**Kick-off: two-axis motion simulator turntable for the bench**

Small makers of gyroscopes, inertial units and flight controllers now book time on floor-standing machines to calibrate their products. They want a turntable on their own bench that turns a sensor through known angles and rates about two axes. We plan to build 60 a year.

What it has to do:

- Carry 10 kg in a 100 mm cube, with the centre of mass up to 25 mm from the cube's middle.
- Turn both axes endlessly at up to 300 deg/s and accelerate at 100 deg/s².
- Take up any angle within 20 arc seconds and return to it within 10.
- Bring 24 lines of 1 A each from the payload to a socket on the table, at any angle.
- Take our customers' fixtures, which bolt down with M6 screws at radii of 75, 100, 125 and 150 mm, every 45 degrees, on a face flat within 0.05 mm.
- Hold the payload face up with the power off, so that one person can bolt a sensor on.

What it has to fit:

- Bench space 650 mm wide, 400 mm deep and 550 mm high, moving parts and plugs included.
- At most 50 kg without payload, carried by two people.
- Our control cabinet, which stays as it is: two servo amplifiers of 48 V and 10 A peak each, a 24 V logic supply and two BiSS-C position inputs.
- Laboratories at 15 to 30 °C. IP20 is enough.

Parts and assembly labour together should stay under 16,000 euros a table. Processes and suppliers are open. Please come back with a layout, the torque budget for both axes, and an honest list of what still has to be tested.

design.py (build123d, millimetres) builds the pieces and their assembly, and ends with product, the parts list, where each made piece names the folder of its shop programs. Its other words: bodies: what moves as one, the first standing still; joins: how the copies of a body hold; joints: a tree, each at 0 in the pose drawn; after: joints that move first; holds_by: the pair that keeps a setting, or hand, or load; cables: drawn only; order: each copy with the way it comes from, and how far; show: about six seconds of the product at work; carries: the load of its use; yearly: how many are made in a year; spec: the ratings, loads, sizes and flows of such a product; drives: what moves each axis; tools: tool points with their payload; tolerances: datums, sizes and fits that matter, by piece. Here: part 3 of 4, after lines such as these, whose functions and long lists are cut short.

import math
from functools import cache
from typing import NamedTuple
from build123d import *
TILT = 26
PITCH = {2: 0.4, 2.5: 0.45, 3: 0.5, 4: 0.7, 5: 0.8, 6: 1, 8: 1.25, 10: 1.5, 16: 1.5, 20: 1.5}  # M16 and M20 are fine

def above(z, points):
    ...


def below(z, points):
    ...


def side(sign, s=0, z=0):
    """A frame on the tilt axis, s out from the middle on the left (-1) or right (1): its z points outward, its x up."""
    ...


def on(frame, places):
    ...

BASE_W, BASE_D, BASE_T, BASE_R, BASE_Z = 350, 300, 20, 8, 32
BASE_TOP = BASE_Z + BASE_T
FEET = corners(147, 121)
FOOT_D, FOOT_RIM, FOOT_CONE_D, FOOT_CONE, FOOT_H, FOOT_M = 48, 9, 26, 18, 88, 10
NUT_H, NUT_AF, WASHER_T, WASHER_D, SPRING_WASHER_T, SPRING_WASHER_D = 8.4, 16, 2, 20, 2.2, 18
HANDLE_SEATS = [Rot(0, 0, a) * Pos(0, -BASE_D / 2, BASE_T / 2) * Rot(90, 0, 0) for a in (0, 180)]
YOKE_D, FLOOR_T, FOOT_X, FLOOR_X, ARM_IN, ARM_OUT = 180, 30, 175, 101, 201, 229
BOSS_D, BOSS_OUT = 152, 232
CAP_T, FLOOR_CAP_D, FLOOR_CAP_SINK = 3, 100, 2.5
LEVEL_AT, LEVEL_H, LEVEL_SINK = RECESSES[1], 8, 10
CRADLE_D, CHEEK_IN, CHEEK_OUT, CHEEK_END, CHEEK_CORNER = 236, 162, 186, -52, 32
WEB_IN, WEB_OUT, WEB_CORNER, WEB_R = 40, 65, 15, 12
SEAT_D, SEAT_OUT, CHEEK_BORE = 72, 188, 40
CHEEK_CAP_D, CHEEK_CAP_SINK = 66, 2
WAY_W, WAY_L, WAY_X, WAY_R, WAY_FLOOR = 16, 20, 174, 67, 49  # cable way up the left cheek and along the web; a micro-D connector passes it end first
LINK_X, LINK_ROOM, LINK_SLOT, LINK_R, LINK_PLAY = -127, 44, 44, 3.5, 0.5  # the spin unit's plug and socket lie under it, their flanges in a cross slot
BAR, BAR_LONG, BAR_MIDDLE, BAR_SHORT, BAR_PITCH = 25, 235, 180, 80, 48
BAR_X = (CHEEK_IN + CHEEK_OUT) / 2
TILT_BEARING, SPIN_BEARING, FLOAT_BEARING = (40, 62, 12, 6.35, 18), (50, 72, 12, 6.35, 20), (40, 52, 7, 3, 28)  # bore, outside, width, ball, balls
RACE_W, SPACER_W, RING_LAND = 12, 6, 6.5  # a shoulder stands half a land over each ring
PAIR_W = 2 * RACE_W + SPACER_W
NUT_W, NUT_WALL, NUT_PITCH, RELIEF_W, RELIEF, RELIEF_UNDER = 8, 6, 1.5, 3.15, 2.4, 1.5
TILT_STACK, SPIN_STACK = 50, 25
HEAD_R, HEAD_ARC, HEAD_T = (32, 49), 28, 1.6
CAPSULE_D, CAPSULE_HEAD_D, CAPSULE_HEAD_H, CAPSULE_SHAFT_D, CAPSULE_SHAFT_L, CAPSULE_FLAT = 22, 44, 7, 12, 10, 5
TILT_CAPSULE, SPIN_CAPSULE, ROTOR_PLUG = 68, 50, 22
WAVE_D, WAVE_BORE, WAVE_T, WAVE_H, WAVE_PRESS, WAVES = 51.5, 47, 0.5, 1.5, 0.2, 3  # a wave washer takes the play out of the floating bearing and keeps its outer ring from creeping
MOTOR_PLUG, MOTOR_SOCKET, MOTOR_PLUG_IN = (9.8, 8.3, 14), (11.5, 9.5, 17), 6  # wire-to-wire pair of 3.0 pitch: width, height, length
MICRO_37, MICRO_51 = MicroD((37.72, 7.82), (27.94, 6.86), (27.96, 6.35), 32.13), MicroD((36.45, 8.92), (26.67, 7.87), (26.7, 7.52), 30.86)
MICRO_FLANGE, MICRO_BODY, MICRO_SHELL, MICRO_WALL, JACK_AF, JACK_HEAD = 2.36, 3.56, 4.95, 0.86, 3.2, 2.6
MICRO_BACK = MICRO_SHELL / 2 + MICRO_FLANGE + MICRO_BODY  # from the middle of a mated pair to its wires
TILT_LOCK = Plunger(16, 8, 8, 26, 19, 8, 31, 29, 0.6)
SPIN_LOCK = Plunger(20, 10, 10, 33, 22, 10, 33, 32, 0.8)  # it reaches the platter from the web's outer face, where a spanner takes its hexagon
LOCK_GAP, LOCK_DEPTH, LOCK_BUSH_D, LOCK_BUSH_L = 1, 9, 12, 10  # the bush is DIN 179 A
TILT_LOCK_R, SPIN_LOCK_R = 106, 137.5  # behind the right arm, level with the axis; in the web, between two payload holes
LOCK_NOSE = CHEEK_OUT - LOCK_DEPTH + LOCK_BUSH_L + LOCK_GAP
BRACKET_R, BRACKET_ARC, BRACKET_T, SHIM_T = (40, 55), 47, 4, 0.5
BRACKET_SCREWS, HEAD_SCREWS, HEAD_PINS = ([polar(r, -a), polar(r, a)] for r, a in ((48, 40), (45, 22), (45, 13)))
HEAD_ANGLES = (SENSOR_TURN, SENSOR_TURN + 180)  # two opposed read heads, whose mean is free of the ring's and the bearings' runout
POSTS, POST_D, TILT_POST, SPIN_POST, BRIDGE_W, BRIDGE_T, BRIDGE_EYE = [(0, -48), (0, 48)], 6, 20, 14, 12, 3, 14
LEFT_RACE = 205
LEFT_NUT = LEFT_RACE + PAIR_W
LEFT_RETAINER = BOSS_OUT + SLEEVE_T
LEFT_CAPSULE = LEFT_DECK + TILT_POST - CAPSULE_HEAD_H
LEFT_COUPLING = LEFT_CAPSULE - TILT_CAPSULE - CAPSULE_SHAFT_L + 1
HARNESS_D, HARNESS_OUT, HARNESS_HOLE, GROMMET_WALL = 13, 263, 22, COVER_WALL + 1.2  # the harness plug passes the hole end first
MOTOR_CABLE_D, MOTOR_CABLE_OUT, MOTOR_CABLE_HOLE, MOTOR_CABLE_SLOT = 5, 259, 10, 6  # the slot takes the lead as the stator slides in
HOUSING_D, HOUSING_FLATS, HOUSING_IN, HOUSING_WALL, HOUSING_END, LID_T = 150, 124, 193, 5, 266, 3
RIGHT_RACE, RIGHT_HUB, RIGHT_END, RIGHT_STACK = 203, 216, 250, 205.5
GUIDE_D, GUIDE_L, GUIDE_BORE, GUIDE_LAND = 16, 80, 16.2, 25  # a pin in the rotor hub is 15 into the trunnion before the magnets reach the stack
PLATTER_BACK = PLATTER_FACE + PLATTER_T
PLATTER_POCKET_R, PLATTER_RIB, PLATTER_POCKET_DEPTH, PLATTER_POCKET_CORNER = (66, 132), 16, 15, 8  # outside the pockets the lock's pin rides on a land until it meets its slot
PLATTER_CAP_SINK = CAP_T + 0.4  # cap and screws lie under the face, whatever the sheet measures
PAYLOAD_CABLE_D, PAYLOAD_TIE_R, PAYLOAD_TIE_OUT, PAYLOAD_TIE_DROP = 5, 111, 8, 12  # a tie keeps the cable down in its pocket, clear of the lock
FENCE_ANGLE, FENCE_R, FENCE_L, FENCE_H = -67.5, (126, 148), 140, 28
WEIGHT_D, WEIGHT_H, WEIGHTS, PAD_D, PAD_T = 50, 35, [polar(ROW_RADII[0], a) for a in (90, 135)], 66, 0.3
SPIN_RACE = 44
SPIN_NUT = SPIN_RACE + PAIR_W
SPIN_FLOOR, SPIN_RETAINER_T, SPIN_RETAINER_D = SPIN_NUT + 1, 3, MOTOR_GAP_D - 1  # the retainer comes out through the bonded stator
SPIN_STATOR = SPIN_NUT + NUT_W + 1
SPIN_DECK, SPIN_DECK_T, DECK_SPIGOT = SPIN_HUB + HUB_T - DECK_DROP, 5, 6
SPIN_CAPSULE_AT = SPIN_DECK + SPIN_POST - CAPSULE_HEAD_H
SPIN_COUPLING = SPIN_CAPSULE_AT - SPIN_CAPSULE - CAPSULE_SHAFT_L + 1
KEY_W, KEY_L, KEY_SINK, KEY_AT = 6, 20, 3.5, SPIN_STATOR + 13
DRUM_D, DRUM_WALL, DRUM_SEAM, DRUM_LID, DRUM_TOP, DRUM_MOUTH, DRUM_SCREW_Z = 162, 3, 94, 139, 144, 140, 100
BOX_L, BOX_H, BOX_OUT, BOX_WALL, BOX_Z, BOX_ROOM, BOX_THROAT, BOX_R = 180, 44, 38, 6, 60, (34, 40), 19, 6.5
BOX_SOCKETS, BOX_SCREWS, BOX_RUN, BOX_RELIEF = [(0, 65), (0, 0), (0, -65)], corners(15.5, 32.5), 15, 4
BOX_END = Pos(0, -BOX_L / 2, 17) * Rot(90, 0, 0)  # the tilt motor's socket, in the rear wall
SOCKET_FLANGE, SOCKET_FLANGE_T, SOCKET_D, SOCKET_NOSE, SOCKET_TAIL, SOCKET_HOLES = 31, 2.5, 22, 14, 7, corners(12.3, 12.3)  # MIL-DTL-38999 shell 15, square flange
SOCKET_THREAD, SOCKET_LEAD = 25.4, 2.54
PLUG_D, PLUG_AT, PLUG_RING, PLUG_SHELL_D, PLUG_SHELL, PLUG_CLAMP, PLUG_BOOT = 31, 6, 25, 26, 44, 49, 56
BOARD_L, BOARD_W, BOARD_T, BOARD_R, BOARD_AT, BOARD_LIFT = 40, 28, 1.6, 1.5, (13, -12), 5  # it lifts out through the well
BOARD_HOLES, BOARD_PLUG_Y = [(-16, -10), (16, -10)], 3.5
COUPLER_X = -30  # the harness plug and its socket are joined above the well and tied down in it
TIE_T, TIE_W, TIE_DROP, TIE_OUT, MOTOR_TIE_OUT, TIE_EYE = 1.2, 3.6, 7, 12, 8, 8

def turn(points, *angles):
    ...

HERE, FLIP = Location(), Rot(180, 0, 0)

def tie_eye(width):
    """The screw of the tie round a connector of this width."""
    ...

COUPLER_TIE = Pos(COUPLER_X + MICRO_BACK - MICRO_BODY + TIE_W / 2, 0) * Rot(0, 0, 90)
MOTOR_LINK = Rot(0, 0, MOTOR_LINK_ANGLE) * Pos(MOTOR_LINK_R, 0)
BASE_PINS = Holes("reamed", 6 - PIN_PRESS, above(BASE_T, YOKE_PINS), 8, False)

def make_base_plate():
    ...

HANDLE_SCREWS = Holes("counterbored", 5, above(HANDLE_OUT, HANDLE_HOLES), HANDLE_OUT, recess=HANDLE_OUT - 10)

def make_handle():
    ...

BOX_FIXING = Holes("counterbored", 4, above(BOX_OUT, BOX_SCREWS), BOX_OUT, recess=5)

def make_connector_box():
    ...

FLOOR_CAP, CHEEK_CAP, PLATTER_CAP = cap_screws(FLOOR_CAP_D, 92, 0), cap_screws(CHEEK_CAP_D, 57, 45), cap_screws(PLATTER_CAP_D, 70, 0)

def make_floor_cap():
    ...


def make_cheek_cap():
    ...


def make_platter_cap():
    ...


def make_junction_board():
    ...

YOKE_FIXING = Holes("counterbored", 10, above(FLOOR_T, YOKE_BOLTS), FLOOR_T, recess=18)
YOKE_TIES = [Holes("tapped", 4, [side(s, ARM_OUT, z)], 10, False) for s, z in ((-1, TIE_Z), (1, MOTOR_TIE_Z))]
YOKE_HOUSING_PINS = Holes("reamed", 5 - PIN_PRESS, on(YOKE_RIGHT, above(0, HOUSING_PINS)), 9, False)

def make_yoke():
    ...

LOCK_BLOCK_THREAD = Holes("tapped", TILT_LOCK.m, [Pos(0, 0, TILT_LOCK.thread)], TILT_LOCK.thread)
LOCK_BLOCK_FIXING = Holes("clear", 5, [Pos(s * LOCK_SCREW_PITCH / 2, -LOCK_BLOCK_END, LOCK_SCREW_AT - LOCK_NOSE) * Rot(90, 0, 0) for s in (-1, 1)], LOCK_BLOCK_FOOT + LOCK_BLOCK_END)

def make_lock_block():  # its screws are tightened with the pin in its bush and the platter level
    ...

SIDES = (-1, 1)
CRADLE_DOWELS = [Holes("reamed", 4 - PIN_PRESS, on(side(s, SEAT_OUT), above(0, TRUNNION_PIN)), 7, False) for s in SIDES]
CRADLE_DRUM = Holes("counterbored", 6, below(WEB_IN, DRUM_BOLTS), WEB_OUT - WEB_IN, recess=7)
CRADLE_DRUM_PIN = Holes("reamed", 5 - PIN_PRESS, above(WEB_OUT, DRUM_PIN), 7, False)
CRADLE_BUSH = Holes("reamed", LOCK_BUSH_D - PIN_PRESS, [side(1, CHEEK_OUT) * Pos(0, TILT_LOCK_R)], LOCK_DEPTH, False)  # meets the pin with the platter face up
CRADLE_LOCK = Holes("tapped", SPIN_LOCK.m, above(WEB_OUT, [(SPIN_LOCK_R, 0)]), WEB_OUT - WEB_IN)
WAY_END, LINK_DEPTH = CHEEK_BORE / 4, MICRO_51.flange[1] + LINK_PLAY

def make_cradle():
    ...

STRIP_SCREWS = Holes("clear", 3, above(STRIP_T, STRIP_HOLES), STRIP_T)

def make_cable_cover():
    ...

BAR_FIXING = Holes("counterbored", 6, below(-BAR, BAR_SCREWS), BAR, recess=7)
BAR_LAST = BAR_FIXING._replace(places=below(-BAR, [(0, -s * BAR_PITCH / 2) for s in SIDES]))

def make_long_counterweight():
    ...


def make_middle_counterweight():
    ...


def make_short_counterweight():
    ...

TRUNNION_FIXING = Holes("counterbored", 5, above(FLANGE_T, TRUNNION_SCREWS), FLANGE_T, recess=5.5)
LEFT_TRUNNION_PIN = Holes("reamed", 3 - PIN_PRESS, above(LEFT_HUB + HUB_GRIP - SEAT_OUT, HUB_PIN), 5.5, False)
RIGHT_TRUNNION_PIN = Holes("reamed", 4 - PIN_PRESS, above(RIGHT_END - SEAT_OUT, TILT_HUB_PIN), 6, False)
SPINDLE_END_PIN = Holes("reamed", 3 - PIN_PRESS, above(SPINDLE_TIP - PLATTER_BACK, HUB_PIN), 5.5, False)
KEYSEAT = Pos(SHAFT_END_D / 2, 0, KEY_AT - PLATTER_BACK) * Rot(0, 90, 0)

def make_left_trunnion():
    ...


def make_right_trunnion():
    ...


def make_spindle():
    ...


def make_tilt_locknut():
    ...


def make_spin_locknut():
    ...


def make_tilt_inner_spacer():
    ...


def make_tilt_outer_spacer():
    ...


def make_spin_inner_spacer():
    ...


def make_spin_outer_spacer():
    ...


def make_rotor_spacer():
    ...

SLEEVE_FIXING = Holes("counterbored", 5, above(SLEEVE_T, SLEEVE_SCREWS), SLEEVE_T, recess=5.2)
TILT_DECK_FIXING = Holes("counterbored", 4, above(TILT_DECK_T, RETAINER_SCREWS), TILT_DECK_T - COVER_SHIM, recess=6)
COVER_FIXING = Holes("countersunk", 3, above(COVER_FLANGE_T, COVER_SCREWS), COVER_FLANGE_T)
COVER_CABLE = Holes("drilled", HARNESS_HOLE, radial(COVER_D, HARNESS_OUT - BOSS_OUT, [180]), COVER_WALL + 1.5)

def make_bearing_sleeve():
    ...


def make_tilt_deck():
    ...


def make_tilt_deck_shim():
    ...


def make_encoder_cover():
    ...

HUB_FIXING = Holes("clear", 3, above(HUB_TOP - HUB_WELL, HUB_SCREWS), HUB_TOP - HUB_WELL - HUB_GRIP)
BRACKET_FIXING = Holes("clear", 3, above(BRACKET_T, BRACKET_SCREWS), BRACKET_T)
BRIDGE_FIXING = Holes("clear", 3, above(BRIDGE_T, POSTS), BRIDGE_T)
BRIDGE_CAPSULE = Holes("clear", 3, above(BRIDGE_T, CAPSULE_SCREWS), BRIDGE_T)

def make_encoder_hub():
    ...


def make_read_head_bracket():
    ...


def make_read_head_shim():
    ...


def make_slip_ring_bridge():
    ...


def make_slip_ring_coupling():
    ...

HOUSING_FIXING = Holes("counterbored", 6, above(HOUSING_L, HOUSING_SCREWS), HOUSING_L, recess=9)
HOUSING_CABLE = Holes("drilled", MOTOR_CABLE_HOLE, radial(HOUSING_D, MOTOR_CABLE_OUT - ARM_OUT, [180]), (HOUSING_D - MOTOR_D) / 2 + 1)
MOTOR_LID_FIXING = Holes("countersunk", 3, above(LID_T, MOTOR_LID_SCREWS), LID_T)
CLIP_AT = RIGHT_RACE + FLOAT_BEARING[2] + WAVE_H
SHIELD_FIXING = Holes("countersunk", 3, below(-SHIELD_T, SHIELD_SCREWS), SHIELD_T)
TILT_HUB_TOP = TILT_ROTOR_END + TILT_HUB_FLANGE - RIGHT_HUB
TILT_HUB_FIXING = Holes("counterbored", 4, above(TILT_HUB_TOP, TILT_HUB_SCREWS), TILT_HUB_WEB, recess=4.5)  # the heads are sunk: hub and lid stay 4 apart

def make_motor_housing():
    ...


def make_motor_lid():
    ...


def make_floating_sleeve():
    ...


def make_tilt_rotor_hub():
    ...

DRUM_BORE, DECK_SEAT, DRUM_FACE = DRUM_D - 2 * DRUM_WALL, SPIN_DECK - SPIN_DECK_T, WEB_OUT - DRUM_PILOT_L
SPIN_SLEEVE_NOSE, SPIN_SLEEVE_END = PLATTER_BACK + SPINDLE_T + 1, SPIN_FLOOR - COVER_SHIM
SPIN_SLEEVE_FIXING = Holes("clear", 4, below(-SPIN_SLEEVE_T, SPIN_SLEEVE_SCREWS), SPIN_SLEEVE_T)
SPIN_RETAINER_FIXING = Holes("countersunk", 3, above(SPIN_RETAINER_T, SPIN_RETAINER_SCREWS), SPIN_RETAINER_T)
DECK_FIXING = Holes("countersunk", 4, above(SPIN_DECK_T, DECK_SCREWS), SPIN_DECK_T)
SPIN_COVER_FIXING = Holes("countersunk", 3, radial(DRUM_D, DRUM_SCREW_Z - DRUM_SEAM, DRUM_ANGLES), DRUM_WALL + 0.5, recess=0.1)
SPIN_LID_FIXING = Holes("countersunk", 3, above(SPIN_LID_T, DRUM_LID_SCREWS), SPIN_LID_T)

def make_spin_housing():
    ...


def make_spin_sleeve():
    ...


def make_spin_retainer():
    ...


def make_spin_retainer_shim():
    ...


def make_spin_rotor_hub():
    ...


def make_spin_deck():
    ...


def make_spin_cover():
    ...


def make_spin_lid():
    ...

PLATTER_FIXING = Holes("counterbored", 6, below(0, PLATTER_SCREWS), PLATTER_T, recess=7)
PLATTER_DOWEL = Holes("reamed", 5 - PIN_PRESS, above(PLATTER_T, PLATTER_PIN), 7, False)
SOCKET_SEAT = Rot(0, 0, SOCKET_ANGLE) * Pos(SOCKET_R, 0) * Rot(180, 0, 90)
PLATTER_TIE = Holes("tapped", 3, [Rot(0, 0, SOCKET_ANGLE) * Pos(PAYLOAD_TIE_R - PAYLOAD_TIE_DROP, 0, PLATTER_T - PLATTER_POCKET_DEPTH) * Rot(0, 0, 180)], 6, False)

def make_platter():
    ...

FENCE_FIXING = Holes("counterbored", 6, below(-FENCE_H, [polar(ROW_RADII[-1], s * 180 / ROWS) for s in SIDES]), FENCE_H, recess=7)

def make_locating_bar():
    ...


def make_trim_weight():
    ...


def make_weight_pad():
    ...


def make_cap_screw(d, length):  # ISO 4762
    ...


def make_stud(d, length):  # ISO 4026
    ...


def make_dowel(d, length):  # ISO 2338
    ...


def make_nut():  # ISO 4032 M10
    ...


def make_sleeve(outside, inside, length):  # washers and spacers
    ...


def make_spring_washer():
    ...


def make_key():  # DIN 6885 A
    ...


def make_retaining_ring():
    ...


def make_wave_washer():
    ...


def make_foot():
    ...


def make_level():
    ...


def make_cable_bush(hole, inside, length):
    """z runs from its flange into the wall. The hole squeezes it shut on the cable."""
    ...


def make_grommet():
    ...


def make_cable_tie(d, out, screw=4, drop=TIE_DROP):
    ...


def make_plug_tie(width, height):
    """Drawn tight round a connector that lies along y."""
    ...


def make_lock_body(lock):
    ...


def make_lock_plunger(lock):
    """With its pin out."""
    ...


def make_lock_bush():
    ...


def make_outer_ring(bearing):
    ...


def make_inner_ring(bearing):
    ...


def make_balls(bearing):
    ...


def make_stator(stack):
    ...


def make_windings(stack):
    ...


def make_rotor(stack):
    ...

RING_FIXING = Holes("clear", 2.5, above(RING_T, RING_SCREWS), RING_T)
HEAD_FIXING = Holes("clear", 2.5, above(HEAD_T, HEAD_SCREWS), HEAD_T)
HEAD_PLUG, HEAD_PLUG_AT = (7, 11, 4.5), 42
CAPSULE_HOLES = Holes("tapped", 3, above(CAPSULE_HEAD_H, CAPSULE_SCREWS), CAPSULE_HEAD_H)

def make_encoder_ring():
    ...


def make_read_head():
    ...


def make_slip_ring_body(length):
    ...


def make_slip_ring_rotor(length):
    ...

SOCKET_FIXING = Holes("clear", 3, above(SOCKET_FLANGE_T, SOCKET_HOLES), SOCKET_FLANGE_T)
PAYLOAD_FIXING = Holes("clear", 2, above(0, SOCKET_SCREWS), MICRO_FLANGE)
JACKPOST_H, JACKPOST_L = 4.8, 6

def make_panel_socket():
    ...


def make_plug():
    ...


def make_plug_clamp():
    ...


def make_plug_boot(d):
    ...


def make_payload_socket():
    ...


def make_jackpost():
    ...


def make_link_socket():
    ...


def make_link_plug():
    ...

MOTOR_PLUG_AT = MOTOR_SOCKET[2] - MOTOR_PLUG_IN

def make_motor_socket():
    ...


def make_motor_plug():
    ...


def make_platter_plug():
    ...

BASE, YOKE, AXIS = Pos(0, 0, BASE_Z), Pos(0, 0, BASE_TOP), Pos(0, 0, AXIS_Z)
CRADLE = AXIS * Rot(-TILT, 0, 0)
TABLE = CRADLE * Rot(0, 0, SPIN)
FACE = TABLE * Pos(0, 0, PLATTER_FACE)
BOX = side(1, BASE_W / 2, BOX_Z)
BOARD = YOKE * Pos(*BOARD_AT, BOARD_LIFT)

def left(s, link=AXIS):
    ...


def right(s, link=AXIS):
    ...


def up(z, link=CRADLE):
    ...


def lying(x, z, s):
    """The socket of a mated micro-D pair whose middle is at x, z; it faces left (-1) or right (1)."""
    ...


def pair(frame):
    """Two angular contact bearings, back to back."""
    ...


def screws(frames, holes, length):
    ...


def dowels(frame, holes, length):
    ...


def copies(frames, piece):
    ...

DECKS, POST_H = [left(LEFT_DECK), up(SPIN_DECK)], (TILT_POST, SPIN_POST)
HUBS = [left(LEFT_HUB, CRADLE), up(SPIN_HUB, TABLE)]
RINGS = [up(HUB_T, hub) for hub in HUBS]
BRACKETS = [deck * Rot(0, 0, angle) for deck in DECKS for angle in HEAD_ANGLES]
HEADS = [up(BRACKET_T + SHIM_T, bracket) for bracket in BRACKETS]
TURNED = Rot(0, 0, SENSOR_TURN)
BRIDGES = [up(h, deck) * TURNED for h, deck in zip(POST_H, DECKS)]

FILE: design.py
SOCKETS = on(BOX, [*above(BOX_OUT, BOX_SOCKETS[:2]), BOX_END, *above(BOX_OUT, BOX_SOCKETS[2:])])
PLUGS = [up(PLUG_AT, socket) for socket in SOCKETS[:3]]
LINK_Z, COUPLER_Z, MOTOR_LINK_Z, MOTOR_LINK_L = WEB_OUT - LINK_DEPTH + MICRO_51.flange[1] / 2, TIE_T + MICRO_51.body[1] / 2, TIE_T + MOTOR_SOCKET[1] / 2, MOTOR_PLUG_AT + MOTOR_PLUG[2]
LINK, COUPLER, MATED = CRADLE * lying(LINK_X, LINK_Z, 1), YOKE * lying(COUPLER_X, COUPLER_Z, -1), Pos(0, 0, MICRO_SHELL) * Rot(0, 180, 0)
MOTOR_TIE = DECKS[1] * MOTOR_LINK
MOTOR_PAIR = MOTOR_TIE * Pos(0, MOTOR_LINK_L / 2, MOTOR_LINK_Z) * Rot(90, 0, 0)
LOCK_BLOCK = right(LOCK_NOSE) * Pos(0, -TILT_LOCK_R)
LOCKS = [LOCK_BLOCK * LOCK_BLOCK_THREAD.places[0], CRADLE * CRADLE_LOCK.places[0]]
CHEEK_CAPS = [CRADLE * side(s, CHEEK_IN + CHEEK_CAP_SINK) * FLIP for s in SIDES]
TRUNNIONS = [CRADLE * side(s, SEAT_OUT) for s in SIDES]
LAYERS = [[CRADLE * Pos(s * BAR_X, 0, CHEEK_END - k * BAR) * Rot(0, 0, 180 * k) for s in SIDES] for k in range(4)]
FLOOR_CAP_AT, PLATTER_CAP_AT, FENCE = up(FLOOR_T - FLOOR_CAP_SINK, YOKE), up(PLATTER_CAP_SINK, FACE) * FLIP, FACE * Rot(0, 0, FENCE_ANGLE)
WEIGHT_SEATS = on(FACE, below(-PAD_T, WEIGHTS))
TIES, PAYLOAD_TIE = [YOKE * holes.places[0] for holes in YOKE_TIES], FACE * PLATTER_TIE.places[0]
BUSHES = [left(BOSS_OUT) * COVER_CABLE.places[0] * Pos(0, 0, -GROMMET_WALL), right(ARM_OUT) * HOUSING_CABLE.places[0] * FLIP]

if __name__ == "__main__":
    assembly = Compound(children=[
        BASE * make_base_plate(),  # Base plate-1
        *copies(above(0, FEET), make_foot()),  # Foot
        *copies(above(BASE_Z - NUT_H, FEET) + above(BASE_TOP + WASHER_T + SPRING_WASHER_T, FEET), make_nut()),  # Foot nut
        *copies(above(BASE_TOP, FEET), make_sleeve(WASHER_D, 10.5, WASHER_T)),  # Foot washer
        *copies(above(BASE_TOP + WASHER_T, FEET), make_spring_washer()),  # Spring washer
        *copies(on(BASE, HANDLE_SEATS), make_handle()),  # Handle
        *screws(on(BASE, HANDLE_SEATS), HANDLE_SCREWS, 20),  # Handle screw
        *copies(on(BOARD, above(-BOARD_LIFT, BOARD_HOLES)), make_sleeve(POST_D, 3.2, BOARD_LIFT)),  # Board spacer
        BOARD * make_junction_board(),  # Junction board-1
        *copies(on(BOARD, above(BOARD_T, BOARD_HOLES)), make_cap_screw(3, 12)),  # Board screw
        COUPLER * make_link_socket(),  # Harness socket-1
        COUPLER * MATED * make_link_plug(),  # Harness plug-1
        YOKE * COUPLER_TIE * make_plug_tie(*MICRO_51.body),  # Harness socket tie-1
        up(TIE_T, YOKE) * COUPLER_TIE * tie_eye(MICRO_51.body[0]) * make_cap_screw(3, 8),  # Harness socket screw-1
        *dowels(BASE, BASE_PINS, 16),  # Yoke dowel
        YOKE * make_yoke(),  # Yoke-1
        *copies(on(YOKE, YOKE_FIXING.seats), make_sleeve(WASHER_D, 10.5, WASHER_T)),  # Yoke washer
        *screws(up(WASHER_T, YOKE), YOKE_FIXING, 30),  # Yoke bolt
        YOKE * Pos(*LEVEL_AT, FLOOR_T - LEVEL_SINK) * make_level(),  # Spirit level-1
        FLOOR_CAP_AT * make_floor_cap(),  # Floor cap-1
        *screws(FLOOR_CAP_AT, FLOOR_CAP[1], 8),  # Floor cap screw
        BOX * make_connector_box(),  # Connector box-1
        *screws(BOX, BOX_FIXING, 40),  # Box screw
        *copies(SOCKETS[:3], make_panel_socket()),  # Panel socket
        SOCKETS[3] * make_panel_socket(),  # User socket-1
        *screws(SOCKETS, SOCKET_FIXING, 8),  # Panel socket screw
        *copies(PLUGS, make_plug()),  # Plug
        *copies(PLUGS, make_plug_clamp()),  # Plug clamp
        *copies(PLUGS[:2], make_plug_boot(12)),  # Plug boot
        PLUGS[2] * make_plug_boot(MOTOR_CABLE_D),  # Motor plug boot-1
        BUSHES[0] * make_grommet(),  # Grommet-1
        BUSHES[1] * make_cable_bush(MOTOR_CABLE_HOLE, MOTOR_CABLE_D + 0.2, 5),  # Cable bush-1
        TIES[0] * make_cable_tie(HARNESS_D, TIE_OUT),  # Cable tie-1
        TIES[1] * make_cable_tie(MOTOR_CABLE_D, MOTOR_TIE_OUT),  # Motor cable tie-1
        *copies([up(TIE_T, tie) for tie in TIES], make_cap_screw(4, 10)),  # Tie screw
        LOCK_BLOCK * make_lock_block(),  # Lock block-1
        *screws(LOCK_BLOCK, LOCK_BLOCK_FIXING, 45),  # Lock block screw
        LOCKS[0] * make_lock_body(TILT_LOCK),  # Lock body-1
        up(TILT_LOCK.travel, LOCKS[0]) * make_lock_plunger(TILT_LOCK),  # Lock plunger-1
        LOCKS[1] * make_lock_body(SPIN_LOCK),  # Spin lock body-1
        up(SPIN_LOCK.travel, LOCKS[1]) * make_lock_plunger(SPIN_LOCK),  # Spin lock plunger-1
        up(-LOCK_DEPTH, CRADLE * CRADLE_BUSH.places[0]) * make_lock_bush(),  # Lock bush-1
        CRADLE * make_cradle(),  # Cradle-1
        *[pin for holes in CRADLE_DOWELS for pin in dowels(CRADLE, holes, 12)],  # Trunnion dowel
        TRUNNIONS[0] * make_left_trunnion(),  # Left trunnion-1
        TRUNNIONS[1] * make_right_trunnion(),  # Right trunnion-1
        *screws(TRUNNIONS, TRUNNION_FIXING, 16),  # Trunnion screw
        *copies(CHEEK_CAPS, make_cheek_cap()),  # Cheek cap
        *screws(CHEEK_CAPS, CHEEK_CAP[1], 10),  # Cheek cap screw
        LINK * make_link_socket(),  # Spin unit socket-1
        LINK * MATED * make_link_plug(),  # Spin unit plug-1
        up(WEB_OUT) * make_cable_cover(),  # Cable cover-1
        *screws(up(WEB_OUT), STRIP_SCREWS, 6),  # Cable cover screw
        *copies(LAYERS[0] + LAYERS[1], make_long_counterweight()),  # Long counterweight
        *copies(LAYERS[2], make_middle_counterweight()),  # Middle counterweight
        *copies(LAYERS[3], make_short_counterweight()),  # Short counterweight
        *screws(LAYERS[0] + LAYERS[1], BAR_FIXING, 30),  # Counterweight screw
        *[layer * BAR_FIXING.seats[0] * make_cap_screw(6, 30) for layer in LAYERS[2]],  # Counterweight screw
        *[layer * BAR_LAST.seats[1] * make_cap_screw(6, 30) for layer in LAYERS[3]],  # Counterweight screw
        *[layer * BAR_LAST.seats[0] * make_cap_screw(6, 30 + BAR) for layer in LAYERS[3]],  # Long counterweight screw
        left(BOSS_OUT) * make_bearing_sleeve(),  # Bearing sleeve-1
        *screws(left(BOSS_OUT), SLEEVE_FIXING, 12),  # Sleeve screw
        *copies(pair(left(LEFT_RACE)), make_outer_ring(TILT_BEARING)),  # Tilt bearing outer ring
        *copies(pair(left(LEFT_RACE)), make_balls(TILT_BEARING)),  # Tilt bearing balls
        *copies(pair(left(LEFT_RACE)), make_inner_ring(TILT_BEARING)),  # Tilt bearing inner ring
        left(LEFT_RACE + RACE_W) * make_tilt_inner_spacer(),  # Tilt inner spacer-1
        left(LEFT_RACE + RACE_W) * make_tilt_outer_spacer(),  # Tilt outer spacer-1
        left(LEFT_NUT, CRADLE) * make_tilt_locknut(),  # Tilt locknut-1
        left(LEFT_RETAINER) * make_tilt_deck_shim(),  # Tilt deck shim-1
        left(LEFT_RETAINER) * make_tilt_deck(),  # Tilt deck-1
        *screws(left(LEFT_RETAINER), TILT_DECK_FIXING, 16),  # Tilt deck screw
        left(BOSS_OUT) * make_encoder_cover(),  # Encoder cover-1
        *screws(left(BOSS_OUT), COVER_FIXING, 12),  # Encoder cover screw
        *copies(HUBS, make_encoder_hub()),  # Encoder hub
        *dowels(TRUNNIONS[0], LEFT_TRUNNION_PIN, 8) + dowels(up(PLATTER_BACK, TABLE), SPINDLE_END_PIN, 8),  # Encoder hub dowel
        *screws(HUBS, HUB_FIXING, 8),  # Encoder hub screw
        *copies(RINGS, make_encoder_ring()),  # Encoder ring
        *screws(RINGS, RING_FIXING, 8),  # Encoder ring screw
        *copies(BRACKETS, make_read_head_bracket()),  # Read head bracket
        *screws(BRACKETS, BRACKET_FIXING, 8),  # Bracket screw
        *copies([bracket * place for bracket in BRACKETS for place in above(-BRACKET_T / 2, HEAD_PINS)], make_dowel(3, 2 * BRACKET_T)),  # Read head dowel

        *copies([up(BRACKET_T, bracket) for bracket in BRACKETS], make_read_head_shim()),  # Read head shim
        *copies(HEADS, make_read_head()),  # Read head
        *screws(HEADS, HEAD_FIXING, 5),  # Read head screw
        *copies([left(LEFT_COUPLING, CRADLE), up(SPIN_COUPLING, TABLE)], make_slip_ring_coupling()),  # Slip ring coupling
        left(LEFT_CAPSULE) * TURNED * make_slip_ring_body(TILT_CAPSULE),  # Tilt slip ring body-1
        left(LEFT_CAPSULE, CRADLE) * make_slip_ring_rotor(TILT_CAPSULE),  # Tilt slip ring rotor-1
        up(SPIN_CAPSULE_AT) * TURNED * make_slip_ring_body(SPIN_CAPSULE),  # Spin slip ring body-1
        up(SPIN_CAPSULE_AT, TABLE) * make_slip_ring_rotor(SPIN_CAPSULE),  # Spin slip ring rotor-1
        *copies(on(DECKS[0] * TURNED, above(0, POSTS)), make_sleeve(POST_D, 3.2, TILT_POST)),  # Tilt post
        *copies(on(DECKS[1] * TURNED, above(0, POSTS)), make_sleeve(POST_D, 3.2, SPIN_POST)),  # Spin post
        *copies(BRIDGES, make_slip_ring_bridge()),  # Slip ring bridge
        *screws(BRIDGES, BRIDGE_CAPSULE, 8),  # Slip ring screw
        *screws(BRIDGES[0], BRIDGE_FIXING, 30),  # Tilt post screw
        *screws(BRIDGES[1], BRIDGE_FIXING, 22),  # Spin post screw
        right(ARM_OUT) * make_motor_housing(),  # Motor housing-1
        *dowels(YOKE, YOKE_HOUSING_PINS, 16),  # Motor housing dowel
        *screws(right(ARM_OUT), HOUSING_FIXING, 40),  # Motor housing screw
        right(HOUSING_IN) * make_floating_sleeve(),  # Floating sleeve-1
        *screws(right(HOUSING_IN), SHIELD_FIXING, 8),  # Floating sleeve screw
        right(RIGHT_RACE) * make_outer_ring(FLOAT_BEARING),  # Floating bearing outer ring-1
        right(RIGHT_RACE) * make_balls(FLOAT_BEARING),  # Floating bearing balls-1
        right(RIGHT_RACE) * make_inner_ring(FLOAT_BEARING),  # Floating bearing inner ring-1
        right(CLIP_AT - WAVE_H) * make_wave_washer(),  # Wave washer-1
        right(CLIP_AT) * make_retaining_ring(),  # Retaining ring-1
        right(RIGHT_RACE + FLOAT_BEARING[2]) * make_rotor_spacer(),  # Rotor spacer-1
        right(RIGHT_STACK) * make_stator(TILT_STACK),  # Tilt stator-1
        right(RIGHT_STACK) * make_windings(TILT_STACK),  # Tilt windings-1
        right(RIGHT_STACK, CRADLE) * make_rotor(TILT_STACK),  # Tilt rotor-1
        *dowels(TRUNNIONS[1], RIGHT_TRUNNION_PIN, 12),  # Rotor hub dowel
        right(RIGHT_HUB, CRADLE) * make_tilt_rotor_hub(),  # Tilt rotor hub-1
        right(RIGHT_HUB + TILT_HUB_TOP - GUIDE_L, CRADLE) * make_dowel(GUIDE_D, GUIDE_L),  # Rotor guide pin-1
        *screws(right(RIGHT_HUB, CRADLE), TILT_HUB_FIXING, 14),  # Rotor hub screw
        right(HOUSING_END) * make_motor_lid(),  # Motor lid-1
        *screws(right(HOUSING_END), MOTOR_LID_FIXING, 8),  # Motor lid screw
        up(WEB_OUT) * make_spin_housing(),  # Spin housing-1
        *dowels(CRADLE, CRADLE_DRUM_PIN, 12),  # Spin housing dowel
        *screws(CRADLE, CRADLE_DRUM, 30),  # Spin housing screw
        up(DRUM_FACE) * make_spin_sleeve(),  # Spin sleeve-1
        *screws(up(DRUM_FACE), SPIN_SLEEVE_FIXING, 12),  # Spin sleeve screw
        up(PLATTER_BACK, TABLE) * make_spindle(),  # Spindle-1
        *copies(pair(up(SPIN_RACE)), make_outer_ring(SPIN_BEARING)),  # Spin bearing outer ring
        *copies(pair(up(SPIN_RACE)), make_balls(SPIN_BEARING)),  # Spin bearing balls
        *copies(pair(up(SPIN_RACE)), make_inner_ring(SPIN_BEARING)),  # Spin bearing inner ring
        up(SPIN_RACE + RACE_W) * make_spin_inner_spacer(),  # Spin inner spacer-1
        up(SPIN_RACE + RACE_W) * make_spin_outer_spacer(),  # Spin outer spacer-1
        up(SPIN_NUT, TABLE) * make_spin_locknut(),  # Spin locknut-1
        up(SPIN_SLEEVE_END) * make_spin_retainer_shim(),  # Spin retainer shim-1
        up(SPIN_FLOOR) * make_spin_retainer(),  # Spin retainer-1
        *screws(up(SPIN_FLOOR), SPIN_RETAINER_FIXING, 8),  # Spin retainer screw
        up(SPIN_STATOR) * make_stator(SPIN_STACK),  # Spin stator-1
        up(SPIN_STATOR) * make_windings(SPIN_STACK),  # Spin windings-1
        up(SPIN_STATOR, TABLE) * make_rotor(SPIN_STACK),  # Spin rotor-1
        up(PLATTER_BACK, TABLE) * KEYSEAT * Pos(0, 0, -KEY_SINK) * make_key(),  # Key-1
        up(SPIN_STATOR, TABLE) * make_spin_rotor_hub(),  # Spin rotor hub-1
        up(DECK_SEAT) * make_spin_deck(),  # Spin deck-1
        *screws(up(DECK_SEAT), DECK_FIXING, 12),  # Spin deck screw
        MOTOR_PAIR * make_motor_socket(),  # Spin motor socket-1
        MOTOR_PAIR * make_motor_plug(),  # Spin motor plug-1
        MOTOR_TIE * make_plug_tie(*MOTOR_SOCKET[:2]),  # Spin motor tie-1
        up(TIE_T, MOTOR_TIE) * tie_eye(MOTOR_SOCKET[0]) * make_cap_screw(3, 6),  # Spin motor tie screw-1
        up(DRUM_SEAM) * make_spin_cover(),  # Spin cover-1
        *screws(up(DRUM_SEAM), SPIN_COVER_FIXING, 8),  # Spin cover screw
        up(DRUM_LID) * make_spin_lid(),  # Spin lid-1
        *screws(up(DRUM_LID), SPIN_LID_FIXING, 10),  # Spin lid screw
        FACE * make_platter(),  # Platter-1
        *dowels(FACE, PLATTER_DOWEL, 12),  # Platter dowel
        *screws(FACE, PLATTER_FIXING, 25),  # Platter screw
        up(SPIN_COUPLING - 1, TABLE) * make_platter_plug(),  # Platter plug-1
        PLATTER_CAP_AT * make_platter_cap(),  # Platter cap-1
        *screws(PLATTER_CAP_AT, PLATTER_CAP[1], 8),  # Platter cap screw
        FACE * SOCKET_SEAT * make_payload_socket(),  # Payload socket-1
        *copies(on(FACE * SOCKET_SEAT, PAYLOAD_FIXING.places), make_jackpost()),  # Payload socket screw
        PAYLOAD_TIE * make_cable_tie(PAYLOAD_CABLE_D, PAYLOAD_TIE_OUT, PLATTER_TIE.size, PAYLOAD_TIE_DROP),  # Payload cable tie-1
        up(TIE_T, PAYLOAD_TIE) * make_cap_screw(3, 6),  # Payload tie screw-1
        FENCE * make_locating_bar(),  # Locating bar-1
        *screws(FENCE, FENCE_FIXING, 30),  # Locating bar screw
        up(-PAD_T, FACE) * make_weight_pad(),  # Weight pad-1
        *copies([up(30, seat) for seat in WEIGHT_SEATS], make_stud(6, 40)),  # Weight stud
        *copies(WEIGHT_SEATS, make_trim_weight()),  # Trim weight
    ])

# ---------------------------------------------------------------- the product
WROUGHT, SHEET, CAST, DURAL = "aluminium 6061-T6", "aluminium 5052-H32", "aluminium A356", "aluminium 7075-T6"
SHAFT_STEEL, STEEL, BAR_STEEL, STAINLESS = "alloy steel 42CrMo4", "steel C45", "mild steel S235", "stainless steel 304"
BLUE, SILVER, BLACKENED = "#0a62d8 paint", "aluminium", "blackened steel"
TILT_MOTOR = "frameless torque motor 115 x 50, bore 72, 8.2 N m, 23 N m peak, 48 V 3 A, with thermistor"
SPIN_MOTOR = "frameless torque motor 115 x 25, bore 72, 4.3 N m, 12 N m peak, 48 V 2 A, with thermistor"
ENCODER = "absolute ring encoder 76 x 50, 23 bit, BiSS-C, with two read heads of 5 V 0.15 A"
TILT_RING, SPIN_RING = "capsule slip ring 22 x 68, 44 circuits of 2 A and 4 of 10 A", "capsule slip ring 22 x 50, 32 circuits of 2 A, with a keyed plug on its rotor"
PLUG = "circular cable plug, shell 15, keyed, 4 ways of 13 A and 8 of 7.5 A"
LINK_CONNECTOR, MOTOR_CONNECTOR = "micro-D in-line connector pair, 51 ways, 3 A, with jackscrews", "wire-to-wire connector pair, 3.0 pitch, 6 ways, keyed and latched, 8.5 A"
COUNT = {}


def thread(male, d, pitch, z0, z1, place=HERE):
    return {"male": male, "d": d, "pitch": pitch, "from": tuple((place * Pos(0, 0, z0)).position), "to": tuple((place * Pos(0, 0, z1)).position)}


def made(name, material, finish, count=1, **more):
    COUNT[name] = count
    return name, {"folder": name.lower().replace(" ", "_"), "material": material, "finish": finish, **more}


def bought(name, what, count=1, material=None, finish=None, grams=None, **more):
    COUNT[name] = count
    return name, {"bought": what, **{k: v for k, v in (("material", material), ("finish", finish), ("grams", grams)) if v}, **more}


def bearing(name, what, count, grams):
    return [bought(f"{name} {part}", what, count, "bearing steel", finish, g) for part, finish, g in zip(("outer ring", "inner ring", "balls"), ("ground steel", "ground steel", "brass"), grams)]


def motor(name, what, grams):
    return [bought(f"{name} {part}", what, 1, material, finish, g) for (part, material, finish), g in
            zip((("stator", "laminated silicon steel", "steel"), ("windings", "copper, potted", "copper"), ("rotor", "steel ring with neodymium magnets", "nickel")), grams)]


def index_plunger(name, lock, grams):
    what = f"index plunger M{lock.m}x{PITCH[lock.m]}, pin {lock.pin}, travel {lock.travel}, with rest position"
    return [bought(f"{name} body", what, 1, "zinc steel", "zinc steel", grams, threads=[thread(True, lock.m, PITCH[lock.m], -1, -lock.thread)]),
            bought(f"{name} plunger", what, 1, "steel pin, blackened, with a pa6 knob", "black", grams)]


def nut_thread(size, race_at, origin):
    return [thread(True, size[0], NUT_PITCH, race_at + PAIR_W - RELIEF_UNDER + RELIEF_W - origin, race_at + PAIR_W + NUT_W + 1 - origin)]


CAPSULE_THREADS = [thread(False, 3, PITCH[3], 0, -CAPSULE_HEAD_H, place) for place in CAPSULE_HOLES.places]
PIECES = dict([
    made("Base plate", WROUGHT, SILVER), made("Handle", WROUGHT, "#16181d paint", 2), made("Connector box", WROUGHT, SILVER), made("Junction board", "FR4", "green"),
    made("Yoke", CAST, BLUE), made("Floor cap", SHEET, SILVER), made("Cradle", CAST, BLUE), made("Cheek cap", SHEET, SILVER, 2), made("Cable cover", SHEET, BLUE),
    made("Long counterweight", BAR_STEEL, BLACKENED, 4), made("Middle counterweight", BAR_STEEL, BLACKENED, 2), made("Short counterweight", BAR_STEEL, BLACKENED, 2),
    made("Left trunnion", SHAFT_STEEL, BLACKENED, threads=nut_thread(TILT_BEARING, LEFT_RACE, SEAT_OUT)), made("Right trunnion", SHAFT_STEEL, BLACKENED),
    made("Bearing sleeve", STEEL, BLACKENED), made("Tilt inner spacer", STEEL, "ground steel"), made("Tilt outer spacer", STEEL, "ground steel"),
    made("Tilt locknut", STEEL, BLACKENED, threads=[thread(False, TILT_BEARING[0], NUT_PITCH, 0, NUT_W)]), made("Tilt deck", WROUGHT, SILVER), made("Encoder cover", WROUGHT, SILVER),
    made("Encoder hub", WROUGHT, SILVER, 2), made("Read head bracket", WROUGHT, SILVER, 4), made("Read head shim", STAINLESS, "stainless steel", 4),
    made("Slip ring bridge", SHEET, SILVER, 2), made("Slip ring coupling", "rubber NBR", "black rubber", 2),
    made("Motor housing", WROUGHT, SILVER), made("Motor lid", WROUGHT, SILVER), made("Floating sleeve", STEEL, "nickel"), made("Rotor spacer", STEEL, BLACKENED), made("Tilt rotor hub", WROUGHT, SILVER),
    made("Spin housing", WROUGHT, SILVER), made("Spindle", SHAFT_STEEL, BLACKENED, threads=nut_thread(SPIN_BEARING, SPIN_RACE, PLATTER_BACK)),
    made("Spin inner spacer", STEEL, "ground steel"), made("Spin outer spacer", STEEL, "ground steel"), made("Spin locknut", STEEL, BLACKENED, threads=[thread(False, SPIN_BEARING[0], NUT_PITCH, 0, NUT_W)]),
    made("Spin retainer", STEEL, BLACKENED), made("Spin rotor hub", WROUGHT, SILVER), made("Spin deck", WROUGHT, SILVER), made("Spin cover", WROUGHT, SILVER), made("Spin lid", WROUGHT, SILVER),
    made("Tilt deck shim", STAINLESS, "stainless steel"), made("Spin retainer shim", STAINLESS, "stainless steel"),
    made("Platter", DURAL, SILVER), made("Platter cap", SHEET, SILVER), made("Locating bar", DURAL, SILVER), made("Trim weight", STAINLESS, "stainless steel", 2), made("Weight pad", "card", "white"),
    made("Spin sleeve", STEEL, BLACKENED), made("Lock block", WROUGHT, SILVER),

    *bearing("Tilt bearing", "angular contact ball bearing 71908, 40 x 62 x 12, P4, matched pair with light preload, 14 kN", 2, (52, 40, 20)),
    *bearing("Spin bearing", "angular contact ball bearing 71910, 50 x 72 x 12, P4, matched pair with light preload, 15 kN", 2, (62, 48, 23)),
    *bearing("Floating bearing", "deep groove ball bearing 61808, 40 x 52 x 7, 4.5 kN", 1, (15, 13, 3.5)),
    *motor("Tilt", TILT_MOTOR, (1097, 370, 683)), *motor("Spin", SPIN_MOTOR, (549, 370, 367)),
    bought("Encoder ring", ENCODER, 2, "stainless steel", "dark grey", 55), bought("Read head", ENCODER, 4, "glass-epoxy board", "green", 5),
    bought("Tilt slip ring body", TILT_RING, 1, "aluminium, resin, gold contacts", "black plastic", 75, threads=CAPSULE_THREADS), bought("Tilt slip ring rotor", TILT_RING, 1, "resin, gold rings", "gold", 25),
    bought("Spin slip ring body", SPIN_RING, 1, "aluminium, resin, gold contacts", "black plastic", 60, threads=CAPSULE_THREADS), bought("Spin slip ring rotor", SPIN_RING, 1, "resin, gold rings", "gold", 20),
    bought("Panel socket", "circular panel socket, shell 15, square flange, 4 ways of 13 A and 8 of 7.5 A, each keyed to its own plug", 3, "aluminium", "#1f6b35 paint", 22, threads=[thread(True, SOCKET_THREAD, SOCKET_LEAD, PLUG_AT, SOCKET_NOSE)]),
    bought("User socket", "circular panel socket, shell 15, square flange, 37 ways of 3 A", 1, "aluminium", "#1f6b35 paint", 22),
    bought("Plug", PLUG, 3, "aluminium", "#1f6b35 paint", 45, threads=[thread(False, SOCKET_THREAD, SOCKET_LEAD, 0, SOCKET_NOSE - PLUG_AT)]),
    bought("Plug clamp", PLUG, 3, "steel", "zinc steel", 5), bought("Plug boot", PLUG, 2, "rubber", "#d8432f plastic", 2), bought("Motor plug boot", PLUG, 1, "rubber", "black rubber", 3),
    bought("Payload socket", "micro-D panel socket, 37 ways, 3 A", 1, "aluminium, resin", "nickel", 5),
    bought("Payload socket screw", "micro-D jackpost M2, hexagon 3.2 x 4.8", 2, "stainless steel", "stainless steel", 0.4, threads=[thread(True, 2, PITCH[2], 0, -JACKPOST_L)]),
    *[bought(f"{name} {half}", LINK_CONNECTOR, 1, "aluminium, resin", "nickel", 6) for name in ("Harness", "Spin unit") for half in ("socket", "plug")],
    *[bought(f"Spin motor {half}", MOTOR_CONNECTOR, 1, "PA66", "black plastic", 2) for half in ("socket", "plug")], bought("Platter plug", SPIN_RING, 1, "PBT", "grey plastic", 4),
    bought("Grommet", "split rubber grommet 22 x 15", 1, "rubber", "black rubber", 2), bought("Cable bush", "split rubber strain relief bush for a 10 hole and a 5 cable", 1, "rubber", "black rubber", 0.5),
    *[bought(name, "cable tie 3.6 with screw eye", 1, "PA6", "white plastic", 1) for name in ("Cable tie", "Motor cable tie", "Harness socket tie", "Spin motor tie", "Payload cable tie")],
    bought("Spirit level", "circular spirit level 25 x 8", 1, "aluminium, glass", SILVER, 7),
    *index_plunger("Lock", TILT_LOCK, 35), *index_plunger("Spin lock", SPIN_LOCK, 61),
    bought("Lock bush", "hardened drill bush DIN 179 A 8 x 12 x 10", 1, "hardened steel", "ground steel", 5),
    bought("Foot", "stainless levelling foot M10 x 70, base 48, 350 kg", 4, "stainless steel", "stainless steel", 240, threads=[thread(True, FOOT_M, PITCH[FOOT_M], FOOT_H, FOOT_CONE + 2)]),
    bought("Foot nut", "ISO4032 M10", 8), bought("Foot washer", "ISO7089 M10", 4), bought("Spring washer", "spring washer DIN 127 M10", 4, "spring steel", "zinc steel", 2.5),
    bought("Yoke washer", "ISO7089 M10", 7), bought("Key", "parallel key DIN 6885 A 6 x 6 x 20", 1, "steel", "steel", 5),
    bought("Wave washer", "bearing preload wave washer 51.5 x 47 x 0.5, free height 3.5, 35 N at 1.5", 1, "spring steel", BLACKENED, 1, flexible=True),
    bought("Retaining ring", "snap ring SB 52 for a bore, 1.5 thick", 1, "spring steel", BLACKENED, 4, flexible=True),
    *[bought(name, f"aluminium spacer M3 x {length}, plain", 2, "aluminium", SILVER, 0.055 * length) for name, length in (("Board spacer", BOARD_LIFT), ("Tilt post", TILT_POST), ("Spin post", SPIN_POST))],
    *[bought(name, f"ISO2338 {size}", count) for name, size, count in (("Yoke dowel", "6x16", 2), ("Trunnion dowel", "4x12", 2), ("Rotor hub dowel", "4x12", 1), ("Spin housing dowel", "5x12", 1), ("Platter dowel", "5x12", 1),
                                                                       ("Motor housing dowel", "5x16", 2), ("Rotor guide pin", "16x80", 1), ("Encoder hub dowel", "3x8", 2), ("Read head dowel", "3x8", 8))],
    bought("Weight stud", "ISO4026 M6x40", 2),
    *[bought(name, f"ISO4762 M{size}", count, finish="stainless steel") for name, size, count in (
        ("Handle screw", "5x20", 4), ("Board screw", "3x12", 2), ("Harness socket screw", "3x8", 1), ("Yoke bolt", "10x30", 7), ("Box screw", "4x40", 4), ("Panel socket screw", "3x8", 16), ("Tie screw", "4x10", 2),
        ("Trunnion screw", "5x16", 12), ("Cable cover screw", "3x6", 4), ("Sleeve screw", "5x12", 6), ("Tilt deck screw", "4x16", 6), ("Encoder hub screw", "3x8", 8), ("Bracket screw", "3x8", 8),
        ("Read head screw", "2.5x5", 8), ("Slip ring screw", "3x8", 6), ("Tilt post screw", "3x30", 2), ("Spin post screw", "3x22", 2), ("Motor housing screw", "6x40", 4), ("Rotor hub screw", "4x14", 6),
        ("Spin housing screw", "6x30", 8), ("Platter screw", "6x25", 8), ("Locating bar screw", "6x30", 2), ("Encoder ring screw", "2.5x8", 12), ("Spin sleeve screw", "4x12", 6),
        ("Spin motor tie screw", "3x6", 1), ("Payload tie screw", "3x6", 1), ("Lock block screw", "5x45", 2))],
    bought("Counterweight screw", "ISO4762 M6x30", 12, finish=BLACKENED), bought("Long counterweight screw", "ISO4762 M6x55", 2, finish=BLACKENED),
    *[bought(name, f"ISO10642 M{size}", count, finish="stainless steel") for name, size, count in (
        ("Floor cap screw", "3x8", 4), ("Cheek cap screw", "3x10", 8), ("Encoder cover screw", "3x12", 4), ("Floating sleeve screw", "3x8", 6), ("Motor lid screw", "3x8", 4),
        ("Spin retainer screw", "3x8", 6), ("Spin deck screw", "4x12", 6), ("Spin cover screw", "3x8", 12), ("Spin lid screw", "3x10", 6), ("Platter cap screw", "3x8", 4))],
])


def every(*names):
    return [f"{name}-{k + 1}" for name in names for k in range(COUNT[name])]


def share(k, *names, of=2):
    """The copies that go to one of several like places, two unless told otherwise."""
    return [copy for name in names for copy in every(name)[k * COUNT[name] // of:(k + 1) * COUNT[name] // of]]


def way(frame):
    return tuple(Plane(frame).z_dir)


def put(what, toward, travel=60):
    return {"put": every(what) if isinstance(what, str) else what, "from": toward, "travel": travel}


def each(toward, *whats, travel=60):
    return [put(what, toward, travel) for what in whats]


def group(name, steps, toward, travel):
    return [{"group": name, "steps": steps}, put([f"@{name}"], toward, travel)]


def races(name, k=1):
    return [f"{name} {part}-{k}" for part in ("outer ring", "balls", "inner ring")]


def sensor_steps(k, axis, toward):
    capsule = [{"put": [f"{axis} slip ring body-1", f"{axis} slip ring rotor-1"]}, put(share(k, "Slip ring coupling"), [-v for v in toward]), *each(toward, share(k, "Slip ring bridge"), share(k, "Slip ring screw"))]
    return [*each(toward, *(share(k, name) for name in ("Encoder hub dowel", "Encoder hub", "Encoder hub screw", "Encoder ring", "Encoder ring screw", "Read head bracket", "Read head dowel", "Bracket screw",
                                                       "Read head shim", "Read head", "Read head screw")), f"{axis} post", travel=90),
            *group(f"{axis} slip ring", capsule, toward, 110), put(f"{axis} post screw", toward)]


def stacking(bars, *fixings):
    """A layer of bars slides in lengthwise. The screws come from between the cheeks, each given as its copies and how far it is drawn."""
    return [put(bars, way(CRADLE * Rot(90, 0, 0)), 300),
            *[{"put": names[k * len(names) // 2:(k + 1) * len(names) // 2], "path": [[out * v for v in FRONT], [-s * FLOOR_X, 0, 0], [0, -BASE_D, 0]]} for names, out in fixings for k, s in enumerate(SIDES)]]


def cable(body, frame, d, *points, finish="black rubber", bend=3.05):
    """Straight runs between the points, joined by bends of three diameters."""
    p = [(frame * Pos(*point)).position for point in points]
    runs = [(b - a).normalized() for a, b in zip(p, p[1:])]
    through = [(p[0], runs[0])]
    for corner, u, v in zip(p[1:], runs, runs[1:]):
        half = math.radians(u.get_angle(v)) / 2
        reach, middle = bend * d * math.tan(half), corner + (v - u).normalized() * bend * d * (1 / math.cos(half) - 1)
        through += [(corner - u * reach, u), *([(middle, (u + v).normalized())] if half > 0.3 else []), (corner + v * reach, v)]
    through.append((p[-1], runs[-1]))
    return {"d": d, "finish": finish, "through": [[body, tuple(at), tuple(toward)] for at, toward in through]}


def to_the_spin_unit(d, y, finish, *onward):
    """From the tilt slip ring into the harness; from its rotor up the cheek to the socket in the web; from the plug there on into the spin housing."""
    rim, end = LEFT_CAPSULE + CAPSULE_HEAD_H / 2, HARNESS_OUT + 1
    return [cable("frame", left(0), d, (-CAPSULE_HEAD_D / 2 + 0.5, y, rim), (-32, y, rim), (-44, y, end), (-SLEEVE_FROM, y, end), finish=finish),
            cable("cradle", CRADLE, d, (-(LEFT_COUPLING - 1), y, 0), (-WAY_X, y, 0), (-WAY_X, y, LINK_Z), (LINK_X - MICRO_BACK, y, LINK_Z), finish=finish),
            cable("cradle", CRADLE, d, (LINK_X + MICRO_BACK, y, LINK_Z), (-WAY_R, y, WAY_FLOOR + 6), *[(x, y, SPIN_DECK + z) for x, y, z in onward], finish=finish)]


def from_head(k, s, out=58):
    """A lead's first run out of a read head's socket, on its clockwise (-1) or anticlockwise (1) side."""
    return [(*p, LEAD_Z) for p in turn([(HEAD_PLUG_AT + HEAD_PLUG[0] / 2, 2.5 * s), (out, 2.5 * s)], HEAD_ANGLES[k])]


def by_motor_link(*ys):
    return [tuple((MOTOR_LINK * Pos(0, y, MOTOR_LINK_Z)).position) for y in ys]


UP, DOWN, LEFT, RIGHT, REAR, BACK, FRONT = (0, 0, 1), (0, 0, -1), (-1, 0, 0), (1, 0, 0), (0, 1, 0), way(CRADLE), way(CRADLE * FLIP)  # BACK and FRONT lie along the spin axis
LEAD_Z, SPIN_LEAD_Z, SLEEVE_FROM = BRACKET_T + SHIM_T + HEAD_T + HEAD_PLUG[2] / 2, SPIN_POST - 2.5, 50  # the harness's sleeve begins 12 outside the encoder ring
RUN_Z, TAIL_X, TURN_X, SOCKET_Y, WELL_Z = BOX_Z, BASE_W / 2 + BOX_OUT - SOCKET_TAIL, BASE_W / 2 + BOX_RUN, BOX_SOCKETS[0][1], BASE_TOP + COUPLER_Z
COUPLER_BACK, BOARD_Y, PLUG_END = COUPLER_X + MICRO_BACK, BOARD_AT[1] + BOARD_PLUG_Y, BASE_W / 2 + BOX_OUT + PLUG_AT + PLUG_BOOT
MOTOR_RUN_X, END_X, END_Y = ARM_OUT + MOTOR_TIE_OUT, PLUGS[2].position.X, PLUGS[2].position.Y + PLUG_BOOT
PAYLOAD_RUN_Z = PLATTER_BACK - PLATTER_POCKET_DEPTH + PAYLOAD_TIE_OUT
FACE_UP = TILT - 180

ORDER = [
    {"put": ["Base plate-1"]},
    *[step for k in range(4) for step in group(f"foot {k + 1}", [{"put": [f"Foot-{k + 1}"]}, put([f"Foot nut-{k + 1}"], UP, 80)], DOWN, 70)],
    *each(UP, "Foot washer", "Spring washer", share(1, "Foot nut")),
    *[step for k, seat in enumerate(HANDLE_SEATS) for step in each(way(seat), share(k, "Handle"), share(k, "Handle screw"))],
    *each(UP, "Yoke dowel", "Yoke", "Yoke washer", "Yoke bolt", "Spirit level", "Board spacer", "Junction board", "Board screw"),
    *group("harness socket", [{"put": ["Harness socket-1"]}, put("Harness socket tie", RIGHT)], UP, 60), put("Harness socket screw", UP),
    *group("box", [{"put": ["Connector box-1"]}, *[step for k, socket in enumerate(every("Panel socket", "User socket")) for step in each(way(SOCKETS[k]), [socket], share(k, "Panel socket screw", of=4))]], RIGHT, 60),
    put("Box screw", RIGHT), *[put([f"{name}-{k}" for name in ("Plug", "Plug clamp", "Plug boot")], RIGHT) for k in (1, 2)],
    # The bare cradle, 5 kg, lies on a block on the yoke's floor until both its bearings are in; all else is fitted to it after that.
    *group("cradle", [{"put": ["Cradle-1"]}, put(["Trunnion dowel-1"], LEFT), *each(RIGHT, ["Trunnion dowel-2"], "Lock bush"), *each(LEFT, share(1, "Cheek cap"), share(1, "Cheek cap screw"))], UP, 260),
    *each(LEFT, "Left trunnion", share(0, "Trunnion screw"), travel=90), *each(RIGHT, "Right trunnion", share(1, "Trunnion screw"), "Rotor hub dowel", "Motor housing dowel", travel=90),
    *each(LEFT, "Bearing sleeve", "Sleeve screw", races("Tilt bearing"), "Tilt inner spacer", "Tilt outer spacer", races("Tilt bearing", 2), "Tilt locknut", "Tilt deck shim", "Tilt deck", "Tilt deck screw"),
    *group("tilt stator", [{"put": ["Motor housing-1"]}, *each(LEFT, "Floating sleeve", "Floating sleeve screw"), put(every("Tilt stator", "Tilt windings"), RIGHT, 80), put("Cable bush", DOWN)], RIGHT, 90),
    *each(RIGHT, "Motor housing screw", races("Floating bearing"), "Wave washer", "Retaining ring", "Rotor spacer", travel=80),
    *group("tilt rotor", [{"put": ["Tilt rotor hub-1"]}, put("Rotor guide pin", RIGHT, 90), put("Tilt rotor", LEFT, 90)], RIGHT, 100), *each(RIGHT, "Rotor hub screw", "Motor lid", "Motor lid screw"),
    put(["Plug-3", "Plug clamp-3", "Motor plug boot-1"], REAR), *each(RIGHT, "Motor cable tie", ["Tie screw-2"]),
    *group("tilt lock", [{"put": ["Lock block-1"]}, put(every("Lock body", "Lock plunger"), RIGHT)], REAR, 60), put("Lock block screw", REAR),
    {"group": "spin unit", "steps": [
        {"put": ["Spin housing-1"]}, *each(FRONT, "Spin sleeve", "Spin sleeve screw", "Spindle", travel=100),
        *each(BACK, races("Spin bearing"), "Spin inner spacer", "Spin outer spacer", races("Spin bearing", 2), "Spin locknut", "Spin retainer shim", "Spin retainer", "Spin retainer screw", travel=90),
        {"put": ["Key-1"], "path": [[8 * v for v in way(TABLE * KEYSEAT)], [50 * v for v in BACK]]}, put(every("Spin stator", "Spin windings"), BACK),
        *group("spin rotor", [{"put": ["Spin rotor hub-1"]}, put("Spin rotor", BACK)], BACK, 60), *each(BACK, "Spin deck", "Spin deck screw"),
        *group("spin motor link", [{"put": ["Spin motor socket-1"]}, *each(way(MOTOR_PAIR), "Spin motor tie", "Spin motor plug")], BACK, 60), put("Spin motor tie screw", BACK),
        *sensor_steps(1, "Spin", BACK), put("Spin cover", BACK),
        *[put([copy], way(CRADLE * place), 20) for copy, place in zip(every("Spin cover screw"), SPIN_COVER_FIXING.places)], *each(BACK, "Spin lid", "Spin lid screw")]},
    *each(BACK, "Spin housing dowel", ["@spin unit"], every("Spin lock body", "Spin lock plunger")), put("Spin housing screw", FRONT),
    # The tilt slip ring goes in with a micro-D on each end of its leads. One is drawn out of the open cheek and fed up to the web, the other through the encoder cover and down to the well.
    *sensor_steps(0, "Tilt", LEFT),
    *each(BACK, every("Spin unit socket", "Spin unit plug"), "Cable cover", "Cable cover screw"), *each(RIGHT, share(0, "Cheek cap"), share(0, "Cheek cap screw")),
    *group("encoder cover", [{"put": ["Encoder cover-1"]}, {"put": ["Grommet-1"], "path": [[0, 0, 20], [60, 0, 0]]}], LEFT, 70), put("Encoder cover screw", LEFT),
    {"put": ["Harness plug-1"], "path": [[-5, 0, 0], [0, 0, 12], [15, 0, 0], [0, 0, 50]]}, *each(LEFT, "Cable tie", ["Tie screw-1"]), *each(UP, "Floor cap", "Floor cap screw", travel=30),
    *group("platter", [{"put": ["Platter-1"]}, *each(BACK, "Platter dowel", "Payload cable tie", "Payload tie screw"), *each(FRONT, "Payload socket", "Payload socket screw")], FRONT, 70),
    *each(FRONT, "Platter screw", "Platter plug", "Platter cap", "Platter cap screw", "Locating bar", "Locating bar screw", "Weight stud", "Weight pad", "Trim weight"),
    *[step for k in (0, 1) for step in stacking(share(k, "Long counterweight"), (share(k, "Counterweight screw", of=3), 38))],
    *stacking("Middle counterweight", (share(4, "Counterweight screw", of=6), 38)),
    *stacking("Short counterweight", (share(5, "Counterweight screw", of=6), 38), (every("Long counterweight screw"), 63)),
]

# Both locknuts, both lock bodies, and every screw that rides on the cradle or the platter but those of the trim weights and the locating bar, are set with thread locker.
# The axes are squared by scraping the spin housing's seat, and the controller maps out what is left of the encoders' error; the two locks give it a zero to come back to.
product = {
    "name": "Two-axis rate and position table",
    "yearly": 60,
    "pieces": PIECES,
    "bodies": {
        "frame": every("Base plate", "Yoke"),
        "cradle": every("Cradle", "Trunnion dowel", "Left trunnion", "Right trunnion", "Trunnion screw", "Cheek cap", "Cheek cap screw", "Spin unit socket", "Spin unit plug", "Cable cover", "Cable cover screw", "Long counterweight", "Middle counterweight",
                        "Short counterweight", "Counterweight screw", "Long counterweight screw", "Tilt bearing inner ring", "Tilt inner spacer", "Tilt locknut", "Tilt slip ring rotor", "Floating bearing inner ring",
                        "Floating bearing balls", "Rotor spacer", "Tilt rotor", "Rotor hub dowel", "Tilt rotor hub", "Rotor hub screw", "Spin housing", "Spin housing dowel", "Spin housing screw", "Spin bearing outer ring", "Spin bearing balls",
                        "Spin outer spacer", "Spin retainer shim", "Spin retainer", "Spin retainer screw", "Spin stator", "Spin windings", "Spin deck", "Spin deck screw", "Spin slip ring body", "Spin post", "Spin post screw",
                        "Spin cover", "Spin cover screw", "Spin lid", "Spin lid screw", "Spin sleeve", "Spin sleeve screw", "Spin motor socket", "Spin motor plug", "Spin motor tie", "Spin motor tie screw", "Rotor guide pin", "Lock bush", "Spin lock body")
                  + share(0, "Encoder hub", "Encoder hub dowel", "Encoder hub screw", "Encoder ring", "Encoder ring screw", "Slip ring coupling")
                  + share(1, "Read head bracket", "Read head dowel", "Bracket screw", "Read head shim", "Read head", "Read head screw", "Slip ring bridge", "Slip ring screw"),
        "platter": every("Platter", "Spindle", "Spin bearing inner ring", "Spin inner spacer", "Spin locknut", "Key", "Spin rotor hub", "Spin rotor", "Spin slip ring rotor", "Platter dowel", "Platter screw", "Platter plug",
                         "Platter cap", "Platter cap screw", "Payload socket", "Payload socket screw", "Payload cable tie", "Payload tie screw", "Locating bar", "Locating bar screw", "Weight pad", "Weight stud", "Trim weight")
                   + share(1, "Encoder hub", "Encoder hub dowel", "Encoder hub screw", "Encoder ring", "Encoder ring screw", "Slip ring coupling"),
        "tilt lock pin": ["Lock plunger-1"], "spin lock pin": ["Spin lock plunger-1"],
    },
